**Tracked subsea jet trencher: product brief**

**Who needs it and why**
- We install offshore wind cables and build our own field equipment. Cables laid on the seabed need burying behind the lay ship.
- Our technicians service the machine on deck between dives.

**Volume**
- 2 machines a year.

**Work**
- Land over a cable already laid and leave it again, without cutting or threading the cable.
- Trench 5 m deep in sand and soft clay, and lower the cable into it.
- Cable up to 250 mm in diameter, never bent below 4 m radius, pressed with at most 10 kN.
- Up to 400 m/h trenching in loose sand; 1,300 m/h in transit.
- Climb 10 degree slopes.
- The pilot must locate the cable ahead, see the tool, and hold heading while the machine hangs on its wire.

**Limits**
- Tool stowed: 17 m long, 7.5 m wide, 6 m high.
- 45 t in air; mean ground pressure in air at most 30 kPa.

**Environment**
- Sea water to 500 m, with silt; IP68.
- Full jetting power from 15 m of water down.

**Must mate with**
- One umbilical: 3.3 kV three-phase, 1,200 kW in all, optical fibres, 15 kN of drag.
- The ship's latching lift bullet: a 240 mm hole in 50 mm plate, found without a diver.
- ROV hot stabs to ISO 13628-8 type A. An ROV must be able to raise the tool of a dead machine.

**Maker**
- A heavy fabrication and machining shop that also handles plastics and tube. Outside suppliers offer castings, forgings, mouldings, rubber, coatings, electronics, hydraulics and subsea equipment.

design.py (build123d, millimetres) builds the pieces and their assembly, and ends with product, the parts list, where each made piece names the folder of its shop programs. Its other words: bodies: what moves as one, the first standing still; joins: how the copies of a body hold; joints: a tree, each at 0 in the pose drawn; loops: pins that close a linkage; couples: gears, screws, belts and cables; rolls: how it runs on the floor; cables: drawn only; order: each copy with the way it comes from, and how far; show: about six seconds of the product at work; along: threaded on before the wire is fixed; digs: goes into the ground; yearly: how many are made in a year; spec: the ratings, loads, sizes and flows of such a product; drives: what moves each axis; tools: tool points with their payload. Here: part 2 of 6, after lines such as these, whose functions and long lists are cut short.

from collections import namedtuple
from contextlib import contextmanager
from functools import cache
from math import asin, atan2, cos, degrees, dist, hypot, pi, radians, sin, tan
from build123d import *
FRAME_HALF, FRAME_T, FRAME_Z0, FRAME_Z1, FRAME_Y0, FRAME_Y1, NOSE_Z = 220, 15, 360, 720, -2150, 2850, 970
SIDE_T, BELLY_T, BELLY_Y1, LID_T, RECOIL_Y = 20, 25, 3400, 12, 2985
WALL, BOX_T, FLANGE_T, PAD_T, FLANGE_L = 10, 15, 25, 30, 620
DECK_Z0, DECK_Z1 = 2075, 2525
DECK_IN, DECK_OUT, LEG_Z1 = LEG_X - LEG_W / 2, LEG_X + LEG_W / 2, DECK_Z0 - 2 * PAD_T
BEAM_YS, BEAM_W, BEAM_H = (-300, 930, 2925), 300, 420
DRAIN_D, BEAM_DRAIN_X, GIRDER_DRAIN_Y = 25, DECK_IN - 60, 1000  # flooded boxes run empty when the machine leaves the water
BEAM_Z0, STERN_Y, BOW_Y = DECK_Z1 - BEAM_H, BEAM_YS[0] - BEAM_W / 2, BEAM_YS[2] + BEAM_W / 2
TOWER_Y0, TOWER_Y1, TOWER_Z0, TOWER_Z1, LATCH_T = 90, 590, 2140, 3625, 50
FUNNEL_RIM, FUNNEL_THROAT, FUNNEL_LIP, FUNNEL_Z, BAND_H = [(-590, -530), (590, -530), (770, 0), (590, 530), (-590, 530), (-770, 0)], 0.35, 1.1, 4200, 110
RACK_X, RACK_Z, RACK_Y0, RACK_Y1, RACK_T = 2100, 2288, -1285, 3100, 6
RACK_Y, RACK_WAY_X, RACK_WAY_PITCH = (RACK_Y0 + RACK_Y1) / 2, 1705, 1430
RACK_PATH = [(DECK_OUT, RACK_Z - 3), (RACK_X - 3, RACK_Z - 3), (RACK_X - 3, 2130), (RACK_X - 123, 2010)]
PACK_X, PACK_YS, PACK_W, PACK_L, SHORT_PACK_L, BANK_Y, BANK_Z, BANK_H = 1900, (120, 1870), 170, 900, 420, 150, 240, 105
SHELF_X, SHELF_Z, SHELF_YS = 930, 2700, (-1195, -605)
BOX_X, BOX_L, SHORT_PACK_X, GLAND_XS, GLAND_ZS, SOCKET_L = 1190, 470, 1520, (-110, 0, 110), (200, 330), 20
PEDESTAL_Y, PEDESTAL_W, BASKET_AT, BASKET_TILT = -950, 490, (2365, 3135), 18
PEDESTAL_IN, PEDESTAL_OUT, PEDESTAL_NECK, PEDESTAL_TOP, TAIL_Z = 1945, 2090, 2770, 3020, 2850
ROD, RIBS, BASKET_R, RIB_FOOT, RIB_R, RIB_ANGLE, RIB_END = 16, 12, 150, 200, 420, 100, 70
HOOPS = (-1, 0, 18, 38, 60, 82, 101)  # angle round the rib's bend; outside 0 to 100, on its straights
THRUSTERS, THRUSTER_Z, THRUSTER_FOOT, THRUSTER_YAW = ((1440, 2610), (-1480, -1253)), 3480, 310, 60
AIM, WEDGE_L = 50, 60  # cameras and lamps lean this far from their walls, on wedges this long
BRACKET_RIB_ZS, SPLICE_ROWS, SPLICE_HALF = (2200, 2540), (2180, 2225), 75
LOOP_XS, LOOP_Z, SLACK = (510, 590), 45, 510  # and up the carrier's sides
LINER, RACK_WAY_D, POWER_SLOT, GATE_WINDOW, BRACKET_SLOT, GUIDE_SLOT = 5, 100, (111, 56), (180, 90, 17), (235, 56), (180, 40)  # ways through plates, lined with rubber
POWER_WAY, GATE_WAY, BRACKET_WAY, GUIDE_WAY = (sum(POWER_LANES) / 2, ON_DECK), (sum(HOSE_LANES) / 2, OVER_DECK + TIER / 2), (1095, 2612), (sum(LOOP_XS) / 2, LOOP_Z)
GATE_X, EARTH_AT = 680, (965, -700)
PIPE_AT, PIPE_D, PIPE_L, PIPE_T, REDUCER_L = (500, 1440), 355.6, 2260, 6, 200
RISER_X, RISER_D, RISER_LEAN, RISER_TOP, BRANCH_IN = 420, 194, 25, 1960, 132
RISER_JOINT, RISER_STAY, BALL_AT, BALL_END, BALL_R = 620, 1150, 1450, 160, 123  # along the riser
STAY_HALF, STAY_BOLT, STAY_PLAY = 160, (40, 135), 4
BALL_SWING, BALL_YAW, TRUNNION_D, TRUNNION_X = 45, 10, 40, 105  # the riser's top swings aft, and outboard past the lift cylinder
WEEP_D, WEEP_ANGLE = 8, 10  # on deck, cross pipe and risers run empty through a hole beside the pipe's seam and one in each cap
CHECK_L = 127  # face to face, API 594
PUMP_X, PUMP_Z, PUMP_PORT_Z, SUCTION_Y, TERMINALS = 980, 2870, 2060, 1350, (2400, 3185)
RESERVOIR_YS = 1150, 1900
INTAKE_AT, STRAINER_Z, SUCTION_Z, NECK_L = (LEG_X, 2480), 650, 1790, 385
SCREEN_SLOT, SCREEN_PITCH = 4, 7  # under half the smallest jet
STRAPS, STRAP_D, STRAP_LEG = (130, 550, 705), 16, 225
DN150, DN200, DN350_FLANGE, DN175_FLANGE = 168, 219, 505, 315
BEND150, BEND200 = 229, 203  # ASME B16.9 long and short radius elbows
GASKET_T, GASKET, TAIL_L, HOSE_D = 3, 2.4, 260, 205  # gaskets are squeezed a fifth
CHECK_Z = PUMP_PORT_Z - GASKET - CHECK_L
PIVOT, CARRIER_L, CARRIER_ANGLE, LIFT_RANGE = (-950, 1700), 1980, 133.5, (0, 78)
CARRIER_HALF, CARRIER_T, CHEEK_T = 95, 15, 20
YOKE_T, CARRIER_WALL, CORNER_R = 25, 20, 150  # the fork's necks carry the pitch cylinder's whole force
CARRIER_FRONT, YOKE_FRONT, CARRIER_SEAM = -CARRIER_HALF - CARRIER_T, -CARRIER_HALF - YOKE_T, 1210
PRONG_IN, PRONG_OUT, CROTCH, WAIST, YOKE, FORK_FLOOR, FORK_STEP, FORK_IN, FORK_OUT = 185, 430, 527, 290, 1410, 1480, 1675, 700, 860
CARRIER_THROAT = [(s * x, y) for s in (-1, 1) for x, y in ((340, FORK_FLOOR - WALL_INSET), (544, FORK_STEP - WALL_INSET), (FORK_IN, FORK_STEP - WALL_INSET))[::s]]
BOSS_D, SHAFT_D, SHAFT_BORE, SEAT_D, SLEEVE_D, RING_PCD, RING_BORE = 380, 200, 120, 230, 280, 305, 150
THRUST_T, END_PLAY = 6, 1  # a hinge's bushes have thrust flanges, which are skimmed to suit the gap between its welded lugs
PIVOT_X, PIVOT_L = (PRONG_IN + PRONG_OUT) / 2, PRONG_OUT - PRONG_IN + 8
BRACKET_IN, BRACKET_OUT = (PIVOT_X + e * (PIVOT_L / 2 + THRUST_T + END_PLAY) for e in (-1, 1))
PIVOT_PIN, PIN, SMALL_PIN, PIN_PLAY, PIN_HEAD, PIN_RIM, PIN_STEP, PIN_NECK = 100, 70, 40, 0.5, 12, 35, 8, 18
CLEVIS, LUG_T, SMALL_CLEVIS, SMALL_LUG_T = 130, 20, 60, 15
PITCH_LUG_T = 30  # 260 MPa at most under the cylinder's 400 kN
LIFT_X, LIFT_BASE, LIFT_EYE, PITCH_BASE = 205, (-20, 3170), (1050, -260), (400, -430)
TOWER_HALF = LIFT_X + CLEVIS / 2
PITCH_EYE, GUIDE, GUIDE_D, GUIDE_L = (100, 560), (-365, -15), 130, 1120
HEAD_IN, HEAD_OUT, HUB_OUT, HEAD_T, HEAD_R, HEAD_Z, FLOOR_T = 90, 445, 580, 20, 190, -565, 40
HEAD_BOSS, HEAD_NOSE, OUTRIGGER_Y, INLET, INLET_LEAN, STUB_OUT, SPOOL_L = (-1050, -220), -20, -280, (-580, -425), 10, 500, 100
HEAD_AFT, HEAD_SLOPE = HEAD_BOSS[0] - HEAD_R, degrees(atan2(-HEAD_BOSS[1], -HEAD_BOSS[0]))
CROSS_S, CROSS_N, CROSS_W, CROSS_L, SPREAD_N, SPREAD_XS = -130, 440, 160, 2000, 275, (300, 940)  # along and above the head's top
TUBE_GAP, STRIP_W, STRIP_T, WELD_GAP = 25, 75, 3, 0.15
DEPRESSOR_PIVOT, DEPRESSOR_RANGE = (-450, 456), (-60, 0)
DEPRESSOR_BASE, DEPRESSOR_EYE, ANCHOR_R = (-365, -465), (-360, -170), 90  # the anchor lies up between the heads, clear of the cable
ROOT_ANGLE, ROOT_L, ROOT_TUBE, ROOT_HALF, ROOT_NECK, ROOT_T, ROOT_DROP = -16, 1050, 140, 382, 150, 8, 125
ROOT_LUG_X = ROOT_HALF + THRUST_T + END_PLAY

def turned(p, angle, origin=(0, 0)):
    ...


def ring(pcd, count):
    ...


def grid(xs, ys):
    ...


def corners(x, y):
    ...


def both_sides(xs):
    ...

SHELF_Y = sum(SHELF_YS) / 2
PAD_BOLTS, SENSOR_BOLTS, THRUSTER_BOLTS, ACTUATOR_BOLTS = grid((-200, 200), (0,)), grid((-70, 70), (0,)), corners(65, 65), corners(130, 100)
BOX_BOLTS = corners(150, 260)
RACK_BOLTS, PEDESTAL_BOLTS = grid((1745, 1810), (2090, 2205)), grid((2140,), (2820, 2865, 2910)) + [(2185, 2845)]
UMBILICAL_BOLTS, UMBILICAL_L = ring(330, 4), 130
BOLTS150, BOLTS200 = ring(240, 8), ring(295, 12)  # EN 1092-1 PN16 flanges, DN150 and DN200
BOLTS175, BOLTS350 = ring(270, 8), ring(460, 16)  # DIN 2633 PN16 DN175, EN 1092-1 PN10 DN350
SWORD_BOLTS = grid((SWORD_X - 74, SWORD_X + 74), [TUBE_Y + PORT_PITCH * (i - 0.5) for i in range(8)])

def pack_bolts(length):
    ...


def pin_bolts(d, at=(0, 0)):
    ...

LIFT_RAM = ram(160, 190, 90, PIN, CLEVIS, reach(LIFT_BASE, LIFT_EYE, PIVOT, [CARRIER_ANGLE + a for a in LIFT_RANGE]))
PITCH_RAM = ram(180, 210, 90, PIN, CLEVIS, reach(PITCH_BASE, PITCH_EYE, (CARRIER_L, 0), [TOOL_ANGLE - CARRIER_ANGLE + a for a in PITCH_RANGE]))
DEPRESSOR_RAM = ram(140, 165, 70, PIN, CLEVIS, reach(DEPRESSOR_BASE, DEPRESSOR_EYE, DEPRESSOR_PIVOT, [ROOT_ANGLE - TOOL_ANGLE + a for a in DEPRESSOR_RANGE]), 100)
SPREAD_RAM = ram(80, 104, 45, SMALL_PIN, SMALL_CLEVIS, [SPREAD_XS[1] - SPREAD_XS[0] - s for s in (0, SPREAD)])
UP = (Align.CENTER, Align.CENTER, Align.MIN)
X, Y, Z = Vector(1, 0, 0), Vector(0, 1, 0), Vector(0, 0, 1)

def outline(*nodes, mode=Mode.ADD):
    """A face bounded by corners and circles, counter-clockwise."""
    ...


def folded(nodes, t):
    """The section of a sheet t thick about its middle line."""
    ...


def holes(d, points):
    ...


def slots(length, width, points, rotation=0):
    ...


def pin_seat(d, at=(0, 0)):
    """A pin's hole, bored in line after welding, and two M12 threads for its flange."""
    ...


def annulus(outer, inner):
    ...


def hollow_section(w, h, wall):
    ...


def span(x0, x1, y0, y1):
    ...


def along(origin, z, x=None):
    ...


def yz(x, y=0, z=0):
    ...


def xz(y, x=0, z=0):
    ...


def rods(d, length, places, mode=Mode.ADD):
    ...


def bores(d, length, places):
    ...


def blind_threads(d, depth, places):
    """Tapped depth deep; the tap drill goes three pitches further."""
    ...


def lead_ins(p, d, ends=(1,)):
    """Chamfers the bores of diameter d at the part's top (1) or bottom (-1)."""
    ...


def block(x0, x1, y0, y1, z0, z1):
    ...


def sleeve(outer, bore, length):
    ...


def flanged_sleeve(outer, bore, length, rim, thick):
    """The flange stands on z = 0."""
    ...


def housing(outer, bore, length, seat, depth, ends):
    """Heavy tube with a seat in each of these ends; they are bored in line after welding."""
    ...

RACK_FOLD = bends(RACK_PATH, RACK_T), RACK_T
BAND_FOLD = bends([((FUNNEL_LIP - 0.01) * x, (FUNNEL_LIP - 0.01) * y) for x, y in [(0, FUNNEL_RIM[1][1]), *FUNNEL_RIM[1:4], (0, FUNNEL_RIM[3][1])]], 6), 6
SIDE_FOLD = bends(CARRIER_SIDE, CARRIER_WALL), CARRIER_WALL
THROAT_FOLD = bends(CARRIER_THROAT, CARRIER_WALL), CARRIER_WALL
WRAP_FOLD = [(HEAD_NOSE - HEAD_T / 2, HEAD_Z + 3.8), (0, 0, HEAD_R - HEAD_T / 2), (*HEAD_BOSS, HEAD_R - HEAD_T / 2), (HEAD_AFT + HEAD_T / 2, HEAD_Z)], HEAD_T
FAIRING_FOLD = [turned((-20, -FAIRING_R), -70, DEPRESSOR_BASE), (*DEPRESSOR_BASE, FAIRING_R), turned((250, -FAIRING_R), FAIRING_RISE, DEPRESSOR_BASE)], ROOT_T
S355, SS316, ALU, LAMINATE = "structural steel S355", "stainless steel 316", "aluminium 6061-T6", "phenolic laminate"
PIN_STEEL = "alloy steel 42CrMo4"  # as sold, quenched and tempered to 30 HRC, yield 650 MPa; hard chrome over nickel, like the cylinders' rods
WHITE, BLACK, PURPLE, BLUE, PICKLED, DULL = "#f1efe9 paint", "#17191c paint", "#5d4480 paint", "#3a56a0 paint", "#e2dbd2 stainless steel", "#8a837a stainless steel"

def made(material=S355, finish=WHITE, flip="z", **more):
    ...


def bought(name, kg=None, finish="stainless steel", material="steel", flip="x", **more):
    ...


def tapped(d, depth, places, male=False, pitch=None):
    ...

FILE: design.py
@made()
def make_latch_plate():  # the lift wire's bullet latches under it
    with BuildPart() as p:
        with BuildSketch():
            Rectangle(2 * (TOWER_HALF + LUG_T), TOWER_Y1 - TOWER_Y0)
            holes(240, [(0, 0)])
        extrude(amount=LATCH_T / 2, both=True)
    return p.part


@made()
def make_lift_eye():
    with BuildPart() as p:
        with BuildSketch():
            outline((TOWER_HALF + LUG_T, 3250), (500, 3480), (420, 3640, 85), (TOWER_HALF + LUG_T, 3630))
            holes(56, [(420, 3650)])
        extrude(amount=FLANGE_T / 2, both=True)
    return p.part


def funnel_panel(k):
    """The inner face of side k of the funnel: its plane, and its corners in that plane."""
    top = [Vector(x, y, FUNNEL_Z) for x, y in (FUNNEL_RIM[k], FUNNEL_RIM[(k + 1) % 6])]
    foot = [Vector(q.X * FUNNEL_THROAT, q.Y * FUNNEL_THROAT, TOWER_Z1 + LATCH_T + 5.5) for q in top]
    plane = Plane(foot[0], x_dir=foot[1] - foot[0], z_dir=(foot[1] - foot[0]).cross(top[0] - foot[0]))
    return Location(plane), [tuple(plane.to_local_coords(q))[:2] for q in (*foot, *top[::-1])]


@made()
def make_funnel_face():
    with BuildPart() as p:
        with BuildSketch():
            outline(*[(x, y if y > 1 else -1.1) for x, y in funnel_panel(0)[1]])  # steeper than the cheeks, so it reaches further down
        extrude(amount=8 / 2, both=True)
    return p.part


@made()
def make_funnel_cheek():
    with BuildPart() as p:
        with BuildSketch():
            outline(*funnel_panel(1)[1])
        extrude(amount=8 / 2, both=True)
    return p.part


@made()
def make_funnel_lip():
    with BuildPart() as p:
        with BuildSketch():
            outline(*[(x * FUNNEL_LIP, y * FUNNEL_LIP) for x, y in FUNNEL_RIM])
            outline(*[(x * 0.99, y * 0.99) for x, y in FUNNEL_RIM], mode=Mode.SUBTRACT)
        extrude(amount=WALL / 2, both=True)
    return p.part


@made()
def make_funnel_band():
    with BuildPart() as p:
        with BuildSketch():
            folded(*BAND_FOLD)
        extrude(amount=BAND_H / 2, both=True)
    return p.part


BRACKET_FOOT = [(*PIVOT, 115), (-520, 1800), (STERN_Y + BEAM_W, BEAM_Z0 - 50), (STERN_Y + BEAM_W, BEAM_Z0), (STERN_Y, BEAM_Z0), (STERN_Y, DECK_Z1 - 35)]


@made()
def make_outer_bracket():
    with BuildPart() as p:
        with BuildSketch():
            outline(*BRACKET_FOOT[:-1], (STERN_Y, 2330), (-980, 2680, 45), (-1130, 2560), (-1090, 2150))
            pin_seat(PIVOT_PIN, PIVOT)
            holes(70, [(-640, 1940), (-640, 2080), (-640, 2220), (-800, 2440), (-950, 2600)])
        extrude(amount=FLANGE_T / 2, both=True)
        lead_ins(p, PIVOT_PIN)
    return p.part


@made()
def make_inner_bracket():
    with BuildPart() as p:
        with BuildSketch():
            outline(*BRACKET_FOOT)
            holes(PIVOT_PIN, [PIVOT])
        extrude(amount=FLANGE_T / 2, both=True)
        lead_ins(p, PIVOT_PIN)
    return p.part


@made()
def make_machine_pad():
    with BuildPart() as p:
        with BuildSketch():
            RectangleRounded(500, 120, 15)
            holes(20, PAD_BOLTS)
        extrude(amount=PAD_T / 2, both=True)
    return p.part


@made()
def make_sensor_pad():
    with BuildPart() as p:
        with BuildSketch():
            RectangleRounded(170, 60, 8)
            holes(10, SENSOR_BOLTS)
        extrude(amount=LID_T / 2, both=True)
    return p.part


@made()
def make_sensor_wedge():
    with BuildPart() as p:
        with BuildSketch():
            outline((-24, 0), (24, 0), turned((24, WEDGE_L), AIM), turned((-24, WEDGE_L), AIM))
        extrude(amount=LID_T / 2, both=True)
    return p.part


@made()
def make_rack_floor():
    with BuildPart() as p:
        with BuildSketch():
            folded(*RACK_FOLD)
        extrude(amount=RACK_Y1 - RACK_Y, both=True)
        bores(90, 20, [along((RACK_X - 10, 2200, z), X) for z in both_sides([1980])])
        bores(18, 20, [along((RACK_X - 10, *q), X) for q in grid(SPLICE_ROWS, both_sides([SPLICE_HALF, 310, 900, 1500]))])
        bores(RACK_WAY_D, RACK_T, [xz(RACK_Z, RACK_WAY_X, RACK_WAY_PITCH * i) for i in (-1, 0, 1)])
    return p.part


RACK_SPLICE_BOLTS = grid(both_sides([SPLICE_HALF]), SPLICE_ROWS)


@made()
def make_rack_splice():
    with BuildPart() as p:
        with BuildSketch():
            with Locations((0, sum(SPLICE_ROWS) / 2)):
                RectangleRounded(400, 105, 10)
            holes(18, RACK_SPLICE_BOLTS)
        extrude(amount=WALL / 2, both=True)
    return p.part


@made()
def make_rack_end():
    with BuildPart() as p:
        with BuildSketch():
            outline((DECK_OUT, DECK_Z0 + 35), (DECK_OUT + 90, 2005), (RACK_X, 2005), (RACK_X, RACK_Z), (DECK_OUT + 150, RACK_Z), (DECK_OUT, RACK_Z + 60))
            holes(75, [(1905, 2150)])
            holes(13.5, RACK_BOLTS)
        extrude(amount=WALL / 2, both=True)
    return p.part


@made()
def make_rack_cleat():
    with BuildPart() as p:
        with BuildSketch():
            outline((DECK_OUT, DECK_Z0 + 40), (DECK_OUT + 70, 2050), (1850, 2050), (1850, 2260), (DECK_OUT, 2260))
            holes(12, RACK_BOLTS)
        extrude(amount=FRAME_T / 2, both=True)
    return p.part


@made()
def make_rack_rib():
    with BuildPart() as p:
        with BuildSketch():
            (x0, z0), (x1, z1) = RACK_PATH[3], RACK_PATH[2]
            outline((x0 + 4.4, z0), (x1 - 20, z0), (x1 - 10.6, z1 - 15))
        extrude(amount=WALL / 2, both=True)
    return p.part


@made()
def make_rope_cleat():
    with BuildPart() as p:
        with BuildSketch():
            half = [(55, -90), (55, -72), (14, -60), (14, 0)]
            outline(*half, *[(-x, z) for x, z in half[::-1]])
        extrude(amount=FRAME_T / 2, both=True)
    return p.part


@made()
def make_rack_post():
    with BuildPart() as p:
        with BuildSketch():
            outline((1990, RACK_Z), (2075, RACK_Z), (2075, 2770), (2030, 2770), (2030, 2400))
        extrude(amount=FRAME_T / 2, both=True)
    return p.part


@made()
def make_pack_rail():
    with BuildPart() as p:
        with BuildSketch():
            RectangleRounded(200, 50, 8)
            holes(12, grid((-70, 70), (0,)))
        extrude(amount=LUG_T / 2, both=True)
    return p.part


@made()
def make_corner_bracket():
    with BuildPart() as p:
        with BuildSketch():
            outline((SHELF_X, 2190), (1245, 1985), (DECK_IN, 1985), (DECK_IN, DECK_Z1), (DECK_OUT - 40, DECK_Z1), (DECK_OUT - 40, SHELF_Z), (1235, SHELF_Z),
                    (SHELF_X + 50, 2930), (SHELF_X + 50, 3190), (SHELF_X, 3190))
            outline((990, SHELF_Z + 5), (1150, SHELF_Z + 5), (990, 2850), mode=Mode.SUBTRACT)
            slots(*BRACKET_SLOT, [BRACKET_WAY])
            slots(200, 90, [(1450, 2605)])
            holes(120, [(1090, 2378)])
            holes(50, [(1190, 2110)])
        extrude(amount=WALL / 2, both=True)
    return p.part


@made()
def make_bracket_rib():
    with BuildPart() as p:
        with BuildSketch():
            outline((10, 0), (25, -25), (290, -25), (305, 0))
        extrude(amount=WALL / 2, both=True)
    return p.part


@made()
def make_guard_post():
    with BuildPart() as p:
        with BuildSketch():
            outline((1385, SHELF_Z), (1430, SHELF_Z), (1430, 3115), (1400, 3115), (1385, 3080))
        extrude(amount=WALL / 2, both=True)
    return p.part


@made()
def make_corner_shelf():
    with BuildPart() as p:
        with BuildSketch():
            span(SHELF_X, DECK_OUT, SHELF_YS[0] + WALL / 2, SHELF_YS[1] - WALL / 2)
            holes(12, [turned(q, 0, (BOX_X, SHELF_Y)) for q in BOX_BOLTS] + [turned(q, 0, (SHORT_PACK_X, SHELF_Y)) for q in pack_bolts(SHORT_PACK_L)])
            holes(10, [EARTH_AT])
        extrude(amount=FRAME_T / 2, both=True)
    return p.part


@made()
def make_camera_mast():
    with BuildPart() as p:
        with BuildSketch():
            outline((1385, SHELF_Z), (1445, SHELF_Z), (1445, 3400), (1385, 3400))
        extrude(amount=FRAME_T / 2, both=True)
    return p.part


@made()
def make_sonar_hanger():
    with BuildPart() as p:
        with BuildSketch():
            span(1100, 1170, 1700, 2150)
        extrude(amount=WALL / 2, both=True)
    return p.part


PEDESTAL_HEAD = [(PEDESTAL_OUT, PEDESTAL_NECK), (2150, PEDESTAL_NECK), (2380, 2960), (2525, 2960), turned((210, 0), -BASKET_TILT, BASKET_AT),
                 turned((-210, 0), -BASKET_TILT, BASKET_AT), (PEDESTAL_OUT, PEDESTAL_TOP)]
PEDESTAL_EYES = [(2255, 2915), (2345, 2990)]
BACK_FOOT, BACK_TOP = (Vector(x, PEDESTAL_Y, z) for x, z in ((PEDESTAL_IN + 15, RACK_Z + 1.3), turned((-200, -0.6), -BASKET_TILT, BASKET_AT)))


@made()
def make_pedestal_cheek():
    with BuildPart() as p:
        with BuildSketch():
            outline((PEDESTAL_IN, RACK_Z), (PEDESTAL_OUT, RACK_Z), *PEDESTAL_HEAD, (2000, PEDESTAL_TOP))
            holes(30, [(2035, 2935), (2030, 2800), *PEDESTAL_EYES])
            holes(11, PEDESTAL_BOLTS)
        extrude(amount=WALL / 2, both=True)
    return p.part


@made()
def make_pedestal_doubler():
    with BuildPart() as p:
        with BuildSketch():
            outline(*PEDESTAL_HEAD)
            holes(30, PEDESTAL_EYES)
            holes(11, PEDESTAL_BOLTS)
        extrude(amount=LID_T / 2, both=True)
    return p.part


@made()
def make_pedestal_back():  # closes the pedestal to a box
    with BuildPart() as p:
        with BuildSketch():
            span(0, (BACK_TOP - BACK_FOOT).length, -PEDESTAL_W / 2, PEDESTAL_W / 2)
            slots(240, 160, [(TAIL_Z - RACK_Z + 15, 0)], 90)
        extrude(amount=WALL / 2, both=True)
    return p.part


@made()
def make_pedestal_bracket():  # under each cheek, from the girder to the skirt
    with BuildPart() as p:
        with BuildSketch():
            under, skirt = RACK_Z - RACK_T, RACK_X - RACK_T
            outline((DECK_OUT, DECK_Z0 + 40), (skirt - 60, DECK_Z0 + 40), (skirt, 2170), (skirt, under - 20), (skirt - 20, under), (DECK_OUT, under))
        extrude(amount=LUG_T / 2, both=True)
    return p.part


@made()
def make_pedestal_web():
    with BuildPart() as p:
        with BuildSketch():
            span(-PEDESTAL_W / 2, PEDESTAL_W / 2, RACK_Z, PEDESTAL_NECK - 30)
            slots(220, 150, [(0, 2510)], 90)
        extrude(amount=WALL / 2, both=True)
    return p.part


@made()
def make_basket_seat():
    with BuildPart() as p:
        with BuildSketch():
            RectangleRounded(450, PEDESTAL_W + 60, 30)
            holes(2 * BASKET_R - 60, [(0, 0)])
            holes(12, ring(2 * BASKET_R + 90, 6) + UMBILICAL_BOLTS)
        extrude(amount=FRAME_T / 2, both=True)
    return p.part


@made()
def make_basket_foot():
    with BuildPart() as p:
        with BuildSketch():
            annulus(2 * BASKET_R + 130, 2 * BASKET_R - 60)
            holes(13.5, ring(2 * BASKET_R + 90, 6))
        extrude(amount=WALL / 2, both=True)
    return p.part


def rib_point(angle, out=0):
    """Radius and height on a basket rib, or out from it on the side of the hoops."""
    bent = min(max(angle, 0), RIB_ANGLE)
    straight = -RIB_FOOT / 2 if angle < 0 else RIB_END - ROD if angle > RIB_ANGLE else 0
    return turned((out - RIB_R, straight), -bent, (BASKET_R + RIB_R, RIB_FOOT))


@made()
def make_basket_rib():
    with BuildPart() as p:
        with BuildLine():
            foot = Line((BASKET_R, 0), rib_point(0))
            flare = JernArc(foot @ 1, foot % 1, RIB_R, -RIB_ANGLE)
            Line(flare @ 1, flare @ 1 + (flare % 1) * RIB_END)
        with BuildSketch(Plane(foot @ 0, z_dir=foot % 0)):
            Circle(ROD / 2)
        sweep()
    return p.part


HOOP_PLACES = [rib_point(angle, ROD + 0.02) for angle in HOOPS]


def basket_hoop(k):
    with BuildPart() as p:
        Torus(HOOP_PLACES[k][0], ROD / 2)
    return p.part


@made()
def make_basket_hoop_a():
    return basket_hoop(1)


@made()
def make_basket_hoop_b():
    return basket_hoop(2)


@made()
def make_basket_hoop_c():
    return basket_hoop(3)


@made()
def make_basket_hoop_d():
    return basket_hoop(4)


@made()
def make_basket_hoop_e():
    return basket_hoop(5)


@made()
def make_basket_hoop_f():
    return basket_hoop(6)


VENT_D = 12  # lets the sea into a closed section
THRUSTER_POST = 100, 100, 8, THRUSTER_Z - THRUSTER_FOOT - FRAME_T - DECK_Z1  # width, height, wall, length


@made()
def make_thruster_post():
    w, h, wall, length = THRUSTER_POST
    with BuildPart() as p:
        with BuildSketch():
            hollow_section(w, h, wall)
        extrude(amount=length / 2, both=True)
        bores(VENT_D, w, [yz(0, 0, 2 * VENT_D - length / 2)])
    return p.part


@made()
def make_thruster_seat():
    with BuildPart() as p:
        with BuildSketch():
            RectangleRounded(170, 170, 15)
            holes(12, THRUSTER_BOLTS)
            holes(40, [(0, 0)])
        extrude(amount=FRAME_T / 2, both=True)
    return p.part


THRUSTER = "ducted hydraulic thruster 420, piston motor, 250 N m at 1200 rpm"


@bought(THRUSTER, 48, BLUE, "aluminium", flip="y")
def make_thruster_duct():
    with BuildPart() as p:
        with BuildSketch():
            outline((-90, 238, 22), (0, 215), (105, 222, 6))
            outline((-300, 0), (-20, 0), (-20, 70), (-260, 70), (-300, 45))
            span(-20, 50, 0, 19.95)
        revolve(axis=Axis.X)
        with Locations(*[Rot(120 * i, 0, 0) for i in range(3)]):
            block(-100, -45, -6, 6, -230, -60)
        block(-45, 45, -25, 25, -THRUSTER_FOOT, -228)
        block(-85, 85, -85, 85, -THRUSTER_FOOT, 12 - THRUSTER_FOOT)
        bores(13.5, 12, [(*q, -THRUSTER_FOOT) for q in THRUSTER_BOLTS])
    return p.part


@bought(THRUSTER, 7)
def make_propeller():
    with BuildPart() as p:
        with BuildSketch():
            outline((-19.5, 20), (50.5, 20), (50.5, 0), (110, 0), (95, 30), (55, 55), (-19.5, 55))
        revolve(axis=Axis.X)
        with BuildSketch(*[Plane(Rot(90 * i, 0, 0) * Pos(22, 0, 0) * Rot(0, 0, 25) * yz(0)) for i in range(4)]):
            outline((-25, 40), (25, 40), (0, 138, 70))
        extrude(amount=4, both=True)
    return p.part


# ================================================================ water: pumps, cross pipe, risers
PUMP_TAPS = [Pos(x, y + dy, PUMP_PORT_Z) for y, bolts in ((PIPE_AT[0], BOLTS200), (SUCTION_Y, BOLTS350)) for x, dy in bolts]


def machine_feet():
    """Two feet, and the motor's terminal box."""
    block(-90, 90, TERMINALS[0], TERMINALS[0] + 200, PUMP_Z, TERMINALS[1] + 40)
    for y in BEAM_YS[1:]:
        block(-250, 250, y - 60, y + 60, DECK_Z1 + PAD_T, DECK_Z1 + PAD_T + 25)
        block(-150, 150, y - 40, y + 40, DECK_Z1 + PAD_T, PUMP_Z - 100)
        bores(22, 25, [(x, y, DECK_Z1 + PAD_T) for x, _ in PAD_BOLTS])


@bought("submersible jet pump set, oil-filled motor 3.3 kV 500 kW, 1100 m3/h at 12 bar, suction DN350", 3400, "#b8bcc0 paint", threads=tapped(20, 30, PUMP_TAPS))
def make_pump_set():
    with BuildPart() as p:
        with BuildSketch(Plane.XY.offset(PUMP_Z)):  # discharge head, bowls, suction case, motor
            outline((0, 300), (170, 300), (240, 370), (240, 780), (175, 840), (175, 1020), (255, 1100), (255, 1560), (285, 1560), (285, 1620), (270, 1620),
                    (270, 2780), (175, 2840), (175, 3150), (0, 3150))
        revolve(axis=Axis((0, 0, PUMP_Z), Y))
        machine_feet()
        for y, d, flange, bore in ((PIPE_AT[0], DN200, 340, 200), (SUCTION_Y, PIPE_D, DN350_FLANGE, 336)):
            port = [(0, y, PUMP_PORT_Z)]
            rods(d, PUMP_Z - PUMP_PORT_Z, port)
            rods(flange, 30, port)
            bores(bore, PUMP_Z - PUMP_PORT_Z, port)
        bores(260, SUCTION_Y - PIPE_AT[0] + 260, [xz(SUCTION_Y + 130, 0, PUMP_Z)])
        bores(20, 30, PUMP_TAPS)
    return p.part


@bought("subsea hydraulic power unit, motor 3.3 kV 200 kW, 480 l/min at 210 bar, with reservoir, filters and oil", 2600, "#b8bcc0 paint")
def make_power_unit():
    with BuildPart() as p:
        with BuildSketch(Plane.XY.offset(PUMP_Z)):
            outline((0, 820), (150, 820), (150, 1100), (260, 1100), (260, 2780), (170, 2840), (170, 3050), (0, 3050))
        revolve(axis=Axis((0, 0, PUMP_Z), Y))
        machine_feet()
        with BuildSketch(Plane.XZ.offset(-RESERVOIR_YS[0])):  # reservoir
            with Locations((0, 2680)):
                RectangleRounded(1000, 940, 80)
        extrude(amount=RESERVOIR_YS[0] - RESERVOIR_YS[1])
        rods(160, 420, [along((x, 1900, 2950), Y) for x in (-380, 380)])
    return p.part


BRANCHES = [(s * x, d, lean) for s in (-1, 1) for x, d, lean in ((RISER_X, RISER_D, RISER_LEAN), (PUMP_X, DN200, 0))]


def branch_hole(d):
    """A branch's hole as (radians round the pipe, distance along it): cut in the flat, it opens into a weld groove when rolled."""
    return [(asin(x / (PIPE_D / 2 - PIPE_T)), z) for x, z in ring(d + 2 * WELD_GAP, 32)]


def header(length, branches):
    """DN350 pipe, rolled from plate."""
    with BuildPart() as p:
        with BuildSketch():
            annulus(PIPE_D, PIPE_D - 2 * PIPE_T)
        extrude(amount=length / 2, both=True)
        for z, d, lean in branches:
            branch = along((0, 0, z), (*turned((0, 1), lean), 0), Z)
            rims = [[(branch * Pos(dz, h * tan(angle), h)).position for angle, dz in branch_hole(d)] for h in (PIPE_D / 4, PIPE_D)]
            loft([Face(Wire([Edge.make_spline(rim, periodic=True, parameters=range(len(rim) + 1))])) for rim in rims], ruled=True, mode=Mode.SUBTRACT)
    return p.part


PIPE_WEEP = Rot(0, 0, WEEP_ANGLE) * along((0, -PIPE_D / 2, 0), Y)


@made(SS316, DULL)
def make_cross_pipe():
    with BuildPart() as p:
        add(header(PIPE_L, BRANCHES))
        bores(WEEP_D, 2 * PIPE_T, [PIPE_WEEP])
    return p.part


JOINT_HALF = GASKET / 2 + FLANGE_T
RISER = RISER_D, 5, RISER_JOINT - JOINT_HALF - BRANCH_IN  # diameter, wall, length


@made(SS316, DULL)
def make_riser():
    d, wall, length = RISER
    with BuildPart() as p:
        with BuildSketch():
            annulus(d, d - 2 * wall)
        extrude(amount=length / 2, both=True)
    return p.part


RISER_NECK = RISER_D, 5, BALL_AT - BALL_END - RISER_JOINT - JOINT_HALF  # diameter, wall, length


@made(SS316, DULL)
def make_riser_neck():
    d, wall, length = RISER_NECK
    with BuildPart() as p:
        with BuildSketch():
            annulus(d, d - 2 * wall)
        extrude(amount=length / 2, both=True)
    return p.part


def riser_ring(hole, t):
    with BuildPart() as p:
        with BuildSketch():
            annulus(DN175_FLANGE, RISER_D - 10)
            holes(hole, BOLTS175)
        extrude(amount=t / 2, both=True)
    return p.part


@made(SS316, DULL)
def make_riser_flange():
    return riser_ring(22, FLANGE_T)


@made(SS316, DULL)
def make_neck_flange():  # tapped
    return riser_ring(20, FLANGE_T)


@made("rubber NBR", "black rubber")
def make_riser_gasket():
    return riser_ring(22, GASKET_T)


@made(SS316, PICKLED)
def make_riser_gusset():
    with BuildPart() as p:
        with BuildSketch():
            wall = -RISER_D / 2 - WELD_GAP
            outline((wall, 300), (wall - 15, 300), (-195, 50, 40), (-185, -80), (wall, -40))
            holes(PIPE_D + 2 * WELD_GAP, [(0, 0)])
        extrude(amount=LID_T / 2, both=True)
    return p.part


RISER_SPOOL = RISER_D, 5, RISER_TOP - BALL_AT - BALL_END  # diameter, wall, length


@made(SS316, DULL)
def make_riser_spool():
    d, wall, length = RISER_SPOOL
    with BuildPart() as p:
        with BuildSketch():
            annulus(d, d - 2 * wall)
        extrude(amount=length / 2, both=True)
    return p.part


@made()
def make_riser_stay():  # a fork, open outboard
    with BuildPart() as p:
        with BuildSketch():
            tip, clear = STAY_BOLT[0] + 25, RISER_D / 2 + 2 * STAY_PLAY
            span(TOWER_HALF + LUG_T - RISER_X, tip, -STAY_HALF, STAY_HALF)
            outline((0, 0, clear), (2 * clear, -clear), (2 * clear, clear), mode=Mode.SUBTRACT)
            holes(12, corners(*STAY_BOLT))
        extrude(amount=LID_T / 2, both=True)
    return p.part


@made(SS316, DULL)
def make_riser_keeper():  # half a collar; it is pushed up to the pipe and bolted under the stay
    with BuildPart() as p:
        with BuildSketch():
            span(STAY_PLAY, RISER_D / 2 + 25, -STAY_HALF, STAY_HALF)
            holes(RISER_D + 0.4, [(0, 0)])
            holes(12 + 2 * STAY_PLAY, corners(*STAY_BOLT)[2:])
        extrude(amount=LID_T / 2, both=True)
    return p.part


BALL_JOINT = "trunnion pipe ball joint 194 with weld ends, 45 degrees in one plane, PN16, 316"
TRUNNIONS = [along((s * TRUNNION_X, 0, 0), X * s) for s in (-1, 1)]


@bought(BALL_JOINT, 11, DULL, SS316)
def make_riser_socket():
    with BuildPart() as p:
        Sphere(BALL_R + 12)
        split(bisect_by=Plane.XY.rotated((BALL_SWING / 2, 0, 0)).offset(32), keep=Keep.BOTTOM)  # the rim stops the neck at both ends
        rods(RISER_D, BALL_END, [(0, 0, -BALL_END)])
        Sphere(BALL_R, mode=Mode.SUBTRACT)
        bores(RISER_D - 10, BALL_END, [(0, 0, -BALL_END)])
        rods(TRUNNION_D, 36, TRUNNIONS)
    return p.part


@bought(BALL_JOINT, 20, DULL, SS316)
def make_riser_ball():
    with BuildPart() as p:
        Sphere(BALL_R - 0.2)
        Cylinder(RISER_D / 2, BALL_END, align=UP)
        Cylinder(RISER_D / 2 - 5, 2 * BALL_END, mode=Mode.SUBTRACT)
        with Locations((0, 0, -BALL_R)):  # the mouth is flared, so that it stays open at full swing
            Cone(BALL_R, RISER_D / 2 - 5, BALL_R, align=UP, mode=Mode.SUBTRACT)
        bores(TRUNNION_D + 0.2, 36, [at * Pos(0, 0, -1) for at in TRUNNIONS])
    return p.part


GAUGE_AT = 0, 260, 35


@bought("lugged dual-plate non-return valve DN200 PN16, 316, with a 16 bar transmitter in its outlet tapping", 52, DULL, SS316)
def make_non_return_valve():  # keeps one pump from blowing back through the other
    with BuildPart() as p:
        with BuildSketch():
            annulus(340, 200)
            holes(22, BOLTS200)
        extrude(amount=CHECK_L)
        rods(30, 100, [along(GAUGE_AT, -Y)])
    return p.part


DOWNPIPE = DN200, 5, CHECK_Z - GASKET - FLANGE_T - PIPE_AT[1] - BRANCH_IN  # diameter, wall, length


@made(SS316, DULL)
def make_downpipe():
    d, wall, length = DOWNPIPE
    with BuildPart() as p:
        with BuildSketch():
            annulus(d, d - 2 * wall)
        extrude(amount=length / 2, both=True)
    return p.part


NECK_Z = PUMP_PORT_Z - GASKET - FLANGE_T - NECK_L / 2
SUCTION_JOINT_Z = SUCTION_Z - BEND200 - FLANGE_T - GASKET / 2
SUCTION_NECK = NECK_L, [(SUCTION_Z - NECK_Z, DN200, 0)]  # length, and the branch from the low intake


@made(SS316, DULL, "x")
def make_suction_neck():
    return header(*SUCTION_NECK)


@made(SS316, DULL)
def make_suction_flange():
    with BuildPart() as p:
        with BuildSketch():
            annulus(DN350_FLANGE, PIPE_D - 2 * PIPE_T)
            holes(22, BOLTS350)
        extrude(amount=FLANGE_T / 2, both=True)
    return p.part


@made("rubber NBR", "black rubber")
def make_suction_gasket():
    with BuildPart() as p:
        with BuildSketch():
            annulus(DN350_FLANGE, PIPE_D - 2 * PIPE_T)
            holes(22, BOLTS350)
        extrude(amount=GASKET_T / 2, both=True)
    return p.part


SUCTION_RUN = DN200, 5, dist((PUMP_X, SUCTION_Y), INTAKE_AT) - BRANCH_IN - BEND200  # diameter, wall, length


@made(SS316, DULL)
def make_suction_run():
    d, wall, length = SUCTION_RUN
    with BuildPart() as p:
        with BuildSketch():
            annulus(d, d - 2 * wall)
        extrude(amount=length / 2, both=True)
    return p.part


SUCTION_PIPE = DN200, 5, SUCTION_JOINT_Z - GASKET / 2 - FLANGE_T - STRAINER_Z - BEND200  # diameter, wall, length


@made(SS316, DULL)
def make_suction_pipe():
    d, wall, length = SUCTION_PIPE
    with BuildPart() as p:
        with BuildSketch():
            annulus(d, d - 2 * wall)
        extrude(amount=length / 2, both=True)
    return p.part


@made(SS316, DULL)
def make_pump_flange():
    with BuildPart() as p:
        with BuildSketch():
            annulus(340, DN200 - 10)
            holes(22, BOLTS200)
        extrude(amount=FLANGE_T / 2, both=True)
    return p.part

@made("rubber NBR", "black rubber")
def make_pump_gasket():
    with BuildPart() as p:
        with BuildSketch():
            annulus(340, DN200 - 10)
            holes(22, BOLTS200)
        extrude(amount=GASKET_T / 2, both=True)
    return p.part


@made(SS316, "stainless steel")
def make_tapped_flange():
    with BuildPart() as p:
        with BuildSketch():
            annulus(285, DN150 - 10)
            holes(20, BOLTS150)
        extrude(amount=FLANGE_T / 2, both=True)
    return p.part


@made(SS316, "stainless steel")
def make_elbow_flange():
    with BuildPart() as p:
        with BuildSketch():
            annulus(285, DN150 - 10)
            holes(22, BOLTS150)
        extrude(amount=FLANGE_T / 2, both=True)
    return p.part


@made("rubber NBR", "black rubber")
def make_hose_gasket():
    with BuildPart() as p:
        with BuildSketch():
            annulus(285, DN150 - 10)
            holes(22, BOLTS150)
        extrude(amount=GASKET_T / 2, both=True)
    return p.part


def elbow(d, radius):
    """Starts along z and bends toward x."""
    with BuildPart() as p:
        with BuildSketch():
            annulus(d, d - 10)
        revolve(axis=Axis((radius, 0, 0), Y), revolution_arc=90)
    return p.part


@bought("butt-weld elbow DN150, 90 degrees, long radius, 316", 7.3, material=SS316, flip="y")
def make_inlet_elbow():
    return elbow(DN150, BEND150)


@bought("butt-weld elbow DN200, 90 degrees, short radius, 316", 8.5, DULL, SS316, "y")
def make_pipe_elbow():
    return elbow(DN200, BEND200)


@bought("butt-weld concentric reducer DN350 x DN200, 200 long, 316", 9, DULL, SS316)
def make_pipe_cone():  # ordered shorter than the 330 of ASME B16.9
    with BuildPart() as p:
        with BuildSketch(Plane.XZ):
            outline((PIPE_D / 2 - PIPE_T, 0), (PIPE_D / 2, 0), (DN200 / 2, REDUCER_L), (DN200 / 2 - PIPE_T, REDUCER_L))
        revolve()
    return p.part


@bought("butt-weld dished cap DN200, 316, with a weep hole in its knuckle", 3, DULL, SS316)
def make_pipe_cap():
    height, knuckle = 70, 55
    with BuildPart() as p:
        Cylinder(DN200 / 2, height, align=UP)
        fillet(p.edges().sort_by(Axis.Z)[-1], knuckle)
        offset(amount=-5, openings=p.faces().sort_by(Axis.Z)[0])
        bores(WEEP_D, height, [along((0, knuckle - DN200 / 2, height - knuckle), Z - Y)])
    return p.part


@made(SS316, DULL)
def make_cap_collar():
    with BuildPart() as p:
        with BuildSketch():
            annulus(DN200 + 40, DN200 + 2 * WELD_GAP)
        extrude(amount=LUG_T / 2, both=True)
    return p.part


@made(SS316, "stainless steel")
def make_inlet_collar():
    with BuildPart() as p:
        with BuildSketch():
            annulus(DN150 + 32, DN150 + 2 * WELD_GAP)
        extrude(amount=FRAME_T / 2, both=True)
    return p.part


def screen(d, wall, neck, drum, length):
    """A weld end, and a wedge-wire drum bolted to its rim."""
    r, rim, foot = drum / 2, drum / 2 + 40, neck + 30
    with BuildPart() as p:
        with BuildSketch(Plane.XZ):
            outline((d / 2 - wall, 0), (d / 2, 0), (d / 2, neck), (rim, neck), (rim, foot), (r, foot), (r, foot + length), (0, foot + length), (0, foot + length - 5),
                    (r - 5, foot + length - 5), (r - 5, foot - 10), (d / 2 - wall, foot - 10))
        revolve()
        with Locations((0, 0, foot + length / 2)), PolarLocations(r - 3, int(pi * drum / SCREEN_PITCH)):
            Box(12, SCREEN_SLOT, length - 40, mode=Mode.SUBTRACT)
        with BuildSketch(Plane.XY.offset(foot)), PolarLocations(r + 20, 12):
            RegularPolygon(12, 6, major_radius=False)
        extrude(amount=10)
    return p.part


# A pump's two strainers have 0.39 m2 of slots, passed at 0.8 m/s, and its intake loses 0.6 m of head. That leaves it the water's depth
# plus 6.5 m: full speed from 10 m down; nearer the shore the ship's drives slow it, to four fifths with the motor just covered.
@bought("wedge-wire suction strainer DN200, 4 mm slots, weld end, 316", 30, material=SS316)
def make_strainer():
    return screen(DN200, 5, 280, 310, 330)


@bought("wedge-wire suction strainer DN350, 4 mm slots, weld end, 316", 55, DULL, SS316)
def make_main_strainer():  # straight under the pump, it takes four fifths of the flow
    return screen(PIPE_D, PIPE_T, 30, 500, 290)


@bought("swaged hose tail DN150 with PN16 flange", 22, material=SS316)
def make_hose_tail():
    with BuildPart() as p:
        with BuildSketch(Plane.XZ):
            outline((75, 0), (142.5, 0), (142.5, FLANGE_T), (DN150 / 2, FLANGE_T), (DN150 / 2, 70), (100, 70), (100, TAIL_L), (75, TAIL_L))
        revolve()
        bores(22, FLANGE_T, BOLTS150)
    return p.part


STRAP_R, SADDLE_Z = (PIPE_D + STRAP_D) / 2 + 0.2, PIPE_D / 2 + 0.2


@made(SS316, "stainless steel", threads=tapped(16, 50, [xz(STRAP_LEG, s * STRAP_R) for s in (-1, 1)], male=True))
def make_pipe_strap():
    with BuildPart() as p:
        with BuildLine():
            leg = Line((-STRAP_R, STRAP_LEG), (-STRAP_R, 0))
            JernArc(leg @ 1, leg % 1, STRAP_R, 180)
            Line((STRAP_R, 0), (STRAP_R, STRAP_LEG))
        with BuildSketch(Plane(leg @ 0, z_dir=leg % 0)):
            Circle(STRAP_D / 2)
        sweep()
    return p.part


@made()
def make_pipe_saddle():
    with BuildPart() as p:
        with BuildSketch():
            RectangleRounded(56, 2 * STRAP_R + 56, 10)
            holes(17.5, grid((0,), (-STRAP_R, STRAP_R)))
        extrude(amount=FRAME_T / 2, both=True)
    return p.part


@made()
def make_pipe_hanger():
    with BuildPart() as p:
        with BuildSketch():
            y, z = PIPE_AT[0], PIPE_AT[1] + SADDLE_Z + FRAME_T
            outline((y - 140, z), (y + 130, z), (y + 130, z + 130), (BEAM_YS[1] + 110, BEAM_Z0), (BEAM_YS[1] - 200, BEAM_Z0), (y - 140, z + 150))
            holes(90, [(y + 80, z + 240)])
        extrude(amount=LID_T / 2, both=True)
    return p.part


# ================================================================ carrier
def carrier_skin(keep, t):
    """One of the two plates of a skin; they lie flush inside, and are butt welded right through with the weld blended over the step."""
    with BuildPart() as p:
        with BuildSketch() as skin:
            boss = CARRIER_L - (BOSS_D ** 2 / 4 - CARRIER_HALF ** 2) ** 0.5 - 0.2
            waist, neck, throat = (WAIST, 1170), (480, YOKE), (336, FORK_FLOOR)
            half = [(PRONG_IN, CROTCH), (PRONG_IN, -60), (PRONG_OUT, -60), (PRONG_OUT, CROTCH + 5), (WAIST, 690), waist, neck, (FORK_OUT, YOKE),
                    (FORK_OUT, boss), (FORK_IN, boss), (FORK_IN, FORK_STEP), (540, FORK_STEP), throat]
            outline(*half, *[(-x, y) for x, y in half[::-1]])
            fillet([skin.vertices().sort_by_distance((s * x, y, 0))[0] for s in (-1, 1) for x, y in (waist, neck, throat)], CORNER_R)
            for d, x, y in ((60, 335, 352), (78, 175, 706), (78, 175, 1000), (78, 175, 1300), (56, 385, 1420), (72, 590, 1570)):  # flooding holes
                holes(d, [(-x, y), (x, y)])
            holes(30, [(0, 1300)])
            holes(25, grid((-810, 810), (1525, 1600, 1675)))
        extrude(amount=t / 2, both=True)
        split(bisect_by=Plane.ZX.offset(CARRIER_SEAM), keep=keep)
    return p.part


@made()
def make_carrier_plate():
    return carrier_skin(Keep.BOTTOM, CARRIER_T)


@made()
def make_yoke_plate():
    return carrier_skin(Keep.TOP, YOKE_T)


@made()
def make_carrier_side():
    with BuildPart() as p:
        with BuildSketch():
            folded(*SIDE_FOLD)
        extrude(amount=CARRIER_HALF, both=True)
        bores(70, 2 * CARRIER_WALL, [along((WAIST, y, 0), -X) for y in (790, 930, 1070)])
    return p.part


@made()
def make_carrier_throat():
    with BuildPart() as p:
        with BuildSketch():
            folded(*THROAT_FOLD)
        extrude(amount=CARRIER_HALF, both=True)
    return p.part


@made()
def make_carrier_crotch():
    with BuildPart() as p:
        with BuildSketch():
            Rectangle(2 * (PRONG_IN + CHEEK_T), 2 * CARRIER_HALF)
            holes(DRAIN_D, [(0, CARRIER_HALF - DRAIN_D)])  # drains the cell between the ribs
        extrude(amount=WALL / 2, both=True)
    return p.part


@made()
def make_carrier_rib():  # under the pitch lug and the inner lift lug
    with BuildPart() as p:
        with BuildSketch():
            span(CROTCH + WALL, CARRIER_THROAT[2][1] - CARRIER_WALL / 2, -CARRIER_HALF, CARRIER_HALF)
        extrude(amount=FLANGE_T / 2, both=True)
    return p.part


# water-lubricated composite bushes, bonded in with epoxy: outside, bore, length, and a flange with its thickness
SHAFT_BUSH, GUIDE_BUSH = (SEAT_D - 0.3, SHAFT_D + 0.6, 150), (149.7, GUIDE_D + 1, 100)
THRUST_WASHER = SHAFT_BORE - 0.4, 100, 50, SHAFT_D - 5, THRUST_T  # its spigot is bonded into the cross shaft
PIVOT_BUSH, ROOT_BUSH = (119.8, PIVOT_PIN, 90, 155, THRUST_T), (89.8, PIN, 90, 130, THRUST_T)
# their housings, and the cradle's hubs: outside, bore, length, seat, its depth, the ends that have one
PIVOT_BOSS = 160, 112, PIVOT_L, 120, PIVOT_L, (1, -1)
FORK_BOSS = BOSS_D, SEAT_D - 10, FORK_OUT - FORK_IN, SEAT_D, SHAFT_BUSH[2], (1,)
HUB_SLEEVE = SLEEVE_D, SEAT_D - 10, HUB_OUT - HEAD_IN, SEAT_D, SHAFT_BUSH[2], (1, -1)
GUIDE_SLEEVE = 170, 140, HEAD_OUT - HEAD_IN, 150, GUIDE_BUSH[2], (1, -1)
ROOT_HUB = ROOT_TUBE, 82, 2 * ROOT_HALF, 90, 2 * ROOT_HALF, (1, -1)
HUB_L = 2 * HEAD_IN - 2
CRADLE_HUB, GUIDE_HUB = (SLEEVE_D, SHAFT_D - 10, HUB_L, SHAFT_D + 0.4, HUB_L, (1,)), (180, GUIDE_D - 10, HUB_L, GUIDE_D + 0.3, HUB_L, (1,))


@made()
def make_prong_cheek():
    with BuildPart() as p:
        with BuildSketch():
            outline((0, 0, CARRIER_HALF), (CROTCH, -CARRIER_HALF), (CROTCH, CARRIER_HALF))
            holes(PIVOT_BOSS[0] + 0.4, [(0, 0)])
        extrude(amount=CHEEK_T / 2, both=True)
    return p.part


@made()
def make_fork_cheek():
    with BuildPart() as p:
        with BuildSketch():
            span(YOKE + CARRIER_WALL, CARRIER_L - 100, -CARRIER_HALF, CARRIER_HALF)
            holes(BOSS_D + 0.4, [(CARRIER_L, 0)])
            holes(70, [(1540, 0), (1690, 0)])
        extrude(amount=CHEEK_T / 2, both=True)
    return p.part


BOSS_TAPS = [along((*q, (FORK_OUT - FORK_IN) / 2), -Z) for q in ring(RING_PCD, 12)]
SLING_TAP = along((0, BOSS_D / 2, 10), -Y)  # for an eye bolt


@made(flip="x")
def make_fork_boss():
    with BuildPart() as p:
        add(housing(*FORK_BOSS))
        blind_threads(12, 24, BOSS_TAPS)
        blind_threads(20, 35, [SLING_TAP])
    return p.part


@made()
def make_hose_guide():
    with BuildPart() as p:
        with BuildSketch():
            outline((PRONG_OUT, LOOP_Z - 30), (LOOP_XS[1] + 30, LOOP_Z, 30), (PRONG_OUT, LOOP_Z + 30))
            slots(*GUIDE_SLOT, [GUIDE_WAY])
        extrude(amount=WALL / 2, both=True)
    return p.part


@made()
def make_waist_guide():
    with BuildPart() as p:
        with BuildSketch():
            outline((WAIST - 1, LOOP_Z - 45), (LOOP_XS[1] + 30, LOOP_Z, 30), (WAIST - 1, LOOP_Z + 45))
            slots(*GUIDE_SLOT, [GUIDE_WAY])
        extrude(amount=WALL / 2, both=True)
    return p.part


@made(SS316)
def make_shaft_retainer():  # its inner face is left bare for the thrust washer
    with BuildPart() as p:
        with BuildSketch():
            annulus(350, RING_BORE)
            holes(13.5, ring(RING_PCD, 12))
        extrude(amount=LUG_T / 2, both=True)
    return p.part


@made()
def make_lift_lug():
    with BuildPart() as p:
        with BuildSketch():
            outline((*LIFT_EYE, 85), (LIFT_EYE[0] + 115, CARRIER_FRONT), (LIFT_EYE[0] - 260, CARRIER_FRONT))
            pin_seat(PIN, LIFT_EYE)
        extrude(amount=LUG_T / 2, both=True)
        lead_ins(p, PIN)
    return p.part


@made()
def make_pitch_lug():  # welded along the front plate beside the rib, and down across the crotch; the hollow clears the barrel
    (y, z), toe = PITCH_BASE, CARRIER_SEAM - 30
    with BuildPart() as p:
        with BuildSketch():
            outline((y, z, 90), (y + 175, z + 45, -85), (toe, CARRIER_FRONT - 20), (toe, CARRIER_FRONT), (CROTCH, CARRIER_FRONT), (CROTCH, 80), (CROTCH - 20, 80), (y - 10, z + 160, 130))
            holes(20, [(CROTCH, CARRIER_FRONT)])  # clears the plate's edge
            pin_seat(PIN, PITCH_BASE)
        extrude(amount=PITCH_LUG_T / 2, both=True)
        lead_ins(p, PIN)
    return p.part


@made()
def make_pivot_boss():
    return housing(*PIVOT_BOSS)


def locked_hub(sizes):
    with BuildPart() as p:
        add(housing(*sizes))
        bores(25, sizes[0], [along((0, 0, 0), X)])
    return p.part


@made(flip="y")
def make_cradle_hub():
    return locked_hub(CRADLE_HUB)


@made(flip="y")
def make_guide_hub():
    return locked_hub(GUIDE_HUB)


@made(LAMINATE, "dark grey plastic", "x")
def make_pivot_bush():
    return flanged_sleeve(*PIVOT_BUSH)


@made(LAMINATE, "dark grey plastic")
def make_shaft_bush():
    return sleeve(*SHAFT_BUSH)


@made(LAMINATE, "dark grey plastic", "x")
def make_thrust_washer():  # 3 MPa under the whole tool's weight sideways
    return flanged_sleeve(*THRUST_WASHER)


@made(LAMINATE, "dark grey plastic")
def make_guide_bush():
    return sleeve(*GUIDE_BUSH)


@made(LAMINATE, "dark grey plastic", "x")
def make_root_bush():
    return flanged_sleeve(*ROOT_BUSH)


def stepped_pin(d, length):
    """Its flange is welded on the neck, against the shoulder."""
    with BuildPart() as p:
        Cylinder((d - PIN_STEP) / 2, PIN_NECK, align=UP)
        rods(d - PIN_PLAY, length, [(0, 0, -length)])
        rims = p.edges().filter_by(GeomType.CIRCLE).sort_by(Axis.Z)
        chamfer([rims[0], rims[-1]], 1)
    return p.part


def pin_flange(d):
    annulus(d + 2 * PIN_RIM, d - PIN_STEP + 2 * WELD_GAP)
    holes(13.5, pin_bolts(d))


CARRIER_PIN, ROOT_PIN = (PIVOT_PIN, BRACKET_OUT - BRACKET_IN + 2 * FLANGE_T + 3), (PIN, 2 * (ROOT_LUG_X + LUG_T) + 5)
RAM_PIN, SPREAD_PIN = (PIN, CLEVIS + 2 * LUG_T + 3), (SMALL_PIN, SMALL_CLEVIS + 2 * SMALL_LUG_T + 3)
PITCH_PIN = PIN, CLEVIS + 2 * PITCH_LUG_T + 3


@made(PIN_STEEL, "chrome", "y")
def make_carrier_pin():
    return stepped_pin(*CARRIER_PIN)


@made(S355, "chrome")
def make_carrier_pin_flange():
    with BuildPart() as p:
        with BuildSketch():
            pin_flange(PIVOT_PIN)
        extrude(amount=PIN_HEAD / 2, both=True)
    return p.part


@made(PIN_STEEL, "chrome", "y")
def make_ram_pin():
    return stepped_pin(*RAM_PIN)


@made(PIN_STEEL, "chrome", "y")
def make_pitch_pin():
    return stepped_pin(*PITCH_PIN)


@made(PIN_STEEL, "chrome", "y")
def make_root_pin():  # right through the depressor's hub and both lugs
    return stepped_pin(*ROOT_PIN)


@made(S355, "chrome")
def make_ram_pin_flange():
    with BuildPart() as p:
        with BuildSketch():
            pin_flange(PIN)
        extrude(amount=PIN_HEAD / 2, both=True)
    return p.part


@made(PIN_STEEL, "chrome", "y")
def make_spread_pin():
    return stepped_pin(*SPREAD_PIN)


@made(S355, "chrome")
def make_spread_pin_flange():
    with BuildPart() as p:
        with BuildSketch():
            pin_flange(SMALL_PIN)
        extrude(amount=PIN_HEAD / 2, both=True)
    return p.part


@bought("load measuring pin 70, 300 kN, 24 V, for the depressor's force on the cable", 6.6, flip="y")
def make_load_pin():
    with BuildPart() as p:
        add(stepped_pin(*RAM_PIN))
        Cylinder(PIN / 2 + PIN_RIM, PIN_HEAD, align=UP)
        bores(13.5, PIN_HEAD, pin_bolts(PIN))
    return p.part


# ================================================================ cylinders: eye at the origin, pin along x
VALVE_BLOCK_W = {PIN: 120, SMALL_PIN: 70}


def barrel(bore, outer, rod, pin, width, neck, closed, stroke):
    with BuildPart() as p:
        rods(outer, closed - 2 * neck, [(0, 0, neck)])
        chamfer(p.edges().filter_by(GeomType.CIRCLE), 6)
        rods(pin + 50, width, [yz(-width / 2)])
        block(-width / 2 + 8, width / 2 - 8, -pin / 2, pin / 2, 0, neck)
        half = VALVE_BLOCK_W[pin] / 2
        block(-half, half, 0, outer / 2 + 30, neck + 20, neck + 130)  # load-holding valve, ports and sensor socket
        bores(pin, width, [yz(-width / 2)])
        bores(bore, stroke + 60, [(0, 0, neck + 25)])
        bores(rod + 0.2, closed, [(0, 0, neck + 25)])
    return p.part


def piston_rod(bore, outer, rod, pin, width, neck, closed, stroke):
    length = closed - neck - 25
    with BuildPart() as p:
        rods(rod, length, [(0, 0, -length)])
        rods(bore - 0.2, 60, [(0, 0, -length)])
        rods(pin + 50, width, [yz(-width / 2)])
        bores(pin, width, [yz(-width / 2)])
    return p.part


def ram_name(sizes):
    return "subsea hydraulic cylinder {bore}/{rod} x {stroke}, 210 bar, with bushed eyes, load-holding valve and stroke sensor".format(**sizes)


@bought(ram_name(LIFT_RAM), 125, PURPLE)
def make_lift_barrel():
    return barrel(**LIFT_RAM)


@bought(ram_name(LIFT_RAM), 85, "chrome")
def make_lift_rod():
    return piston_rod(**LIFT_RAM)


@bought(ram_name(PITCH_RAM), 118, PURPLE)
def make_pitch_barrel():
    return barrel(**PITCH_RAM)


@bought(ram_name(PITCH_RAM), 68, "chrome")
def make_pitch_rod():
    return piston_rod(**PITCH_RAM)


@bought(ram_name(DEPRESSOR_RAM), 48, PURPLE)
def make_depressor_barrel():
    return barrel(**DEPRESSOR_RAM)


@bought(ram_name(DEPRESSOR_RAM), 28, "chrome")
def make_depressor_rod():
    return piston_rod(**DEPRESSOR_RAM)


@bought(ram_name(SPREAD_RAM), 11, PURPLE)
def make_spread_barrel():
    return barrel(**SPREAD_RAM)


@bought(ram_name(SPREAD_RAM), 6, "chrome")
def make_spread_rod():
    return piston_rod(**SPREAD_RAM)


# ================================================================ cradle and heads
CROSS_SHAFT = SHAFT_D, (SHAFT_D - SHAFT_BORE) / 2, 2 * (FORK_OUT - THRUST_T - END_PLAY)  # diameter, wall, length


@made(PIN_STEEL, "chrome")
def make_cross_shaft():
    d, wall, length = CROSS_SHAFT
    with BuildPart() as p:
        with BuildSketch():
            annulus(d, d - 2 * wall)
        extrude(amount=length / 2, both=True)
        bores(24, SHAFT_D, [along((0, 0, 0), X)])
    return p.part


GUIDE_TAP = along((GUIDE_D / 2, 0, 0), -X)


@made(PIN_STEEL, "chrome")
def make_guide_bar():
    with BuildPart() as p:
        Cylinder(GUIDE_D / 2, GUIDE_L, rotation=(0, 0, 180))
        blind_threads(24, 36, [GUIDE_TAP])
    return p.part


CROSS_BEAM = CROSS_W, CROSS_W, 12, CROSS_L  # width, height, wall, length


@made()
def make_cross_beam():
    w, h, wall, length = CROSS_BEAM
    with BuildPart() as p:
        with BuildSketch():
            hollow_section(w, h, wall)
        extrude(amount=length / 2, both=True)
    return p.part


def by_beam(s, n):
    return turned((CROSS_S + s, CROSS_N + n), HEAD_SLOPE)


def beam_window():
    with Locations(by_beam(0, 0)):
        RectangleRounded(CROSS_W + 2 * WELD_GAP, CROSS_W + 2 * WELD_GAP, 24, rotation=HEAD_SLOPE, mode=Mode.SUBTRACT)


@made()
def make_cradle_plate():
    with BuildPart() as p:
        with BuildSketch():
            y, z = DEPRESSOR_BASE  # the hollow above this pin clears the barrel
            outline((0, 0, HEAD_R - 5), (*PITCH_EYE, 90), (*by_beam(-70, 75), 45), (*GUIDE, 122), (y - 10, z + 125, -30), (y, z, ANCHOR_R))
            beam_window()
            holes(SLEEVE_D + 0.4, [(0, 0)])
            holes(GUIDE_HUB[0] + 0.4, [GUIDE])
            pin_seat(PIN, PITCH_EYE)
            pin_seat(PIN, DEPRESSOR_BASE)
        extrude(amount=LUG_T / 2, both=True)
        lead_ins(p, PIN)
    return p.part


@made(SS316, PICKLED)
def make_anchor_fairing():  # a cable that stands proud slides under it, not over the plates' edges
    with BuildPart() as p:
        with BuildSketch():
            folded(*FAIRING_FOLD)
        extrude(amount=CLEVIS / 2 + LUG_T, both=True)
    return p.part


@made()
def make_depressor_lug():
    with BuildPart() as p:
        with BuildSketch():
            outline((*by_beam(-75, -70), 35), (*by_beam(75, -70), 35), (*by_beam(75, 75), 35), (*DEPRESSOR_PIVOT, 85))
            beam_window()
            pin_seat(PIN, DEPRESSOR_PIVOT)
        extrude(amount=LUG_T / 2, both=True)
        lead_ins(p, PIN)
    return p.part


@made()
def make_beam_end():
    with BuildPart() as p:
        with BuildSketch():
            RectangleRounded(CROSS_W + 110, CROSS_W + 30, 60)
            holes(24, [(0, 0)])
        extrude(amount=WALL / 2, both=True)
    return p.part


@made()
def make_spread_lug():
    with BuildPart() as p:
        with BuildSketch():
            outline((-70, HEAD_R - SPREAD_N), (60, HEAD_R - SPREAD_N), (0, 0, 58))
            pin_seat(SMALL_PIN)
        extrude(amount=SMALL_LUG_T / 2, both=True)
        lead_ins(p, SMALL_PIN)
    return p.part


UPPER_SLEEVE = DN200, 12.5, HUB_OUT + 10 - HEAD_IN


def head_side():
    """A head can't be coated inside, so all that the jet water wets is stainless; the outside is painted."""
    outline((HEAD_AFT, HEAD_Z), (HEAD_NOSE, HEAD_Z), (0, 0, HEAD_R), (*HEAD_BOSS, HEAD_R))
    for d, at in ((SLEEVE_D, (0, 0)), (UPPER_SLEEVE[0], HEAD_BOSS), (GUIDE_SLEEVE[0], GUIDE), (DN150, DEPRESSOR_BASE)):
        holes(d + 0.4, [at])


@made(SS316)
def make_head_inner_side():
    with BuildPart() as p:
        with BuildSketch():
            head_side()
        extrude(amount=HEAD_T / 2, both=True)
    return p.part


@made(SS316)
def make_head_outer_side():
    with BuildPart() as p:
        with BuildSketch():
            head_side()
            holes(DN150 - 10, [INLET])
        extrude(amount=HEAD_T / 2, both=True)
    return p.part


@made(SS316)
def make_head_wrap():
    with BuildPart() as p:
        with BuildSketch():
            folded(*WRAP_FOLD)
        extrude(amount=(HEAD_OUT - HEAD_IN - 2 * HEAD_T) / 2, both=True)
    return p.part


@made(SS316)
def make_head_stay():  # ties the sides together against the water's pressure
    with BuildPart() as p:
        with BuildSketch():
            span(HEAD_IN + HEAD_T, HEAD_OUT - HEAD_T, -920, -50)
            holes(120, grid(((HEAD_IN + HEAD_OUT) / 2,), range(-785, 0, 200)))
        extrude(amount=HEAD_T / 2, both=True)
    return p.part


def sword_taps(side):
    return [along((*q, -side * FLOOR_T / 2), Z * side) for q in SWORD_BOLTS]
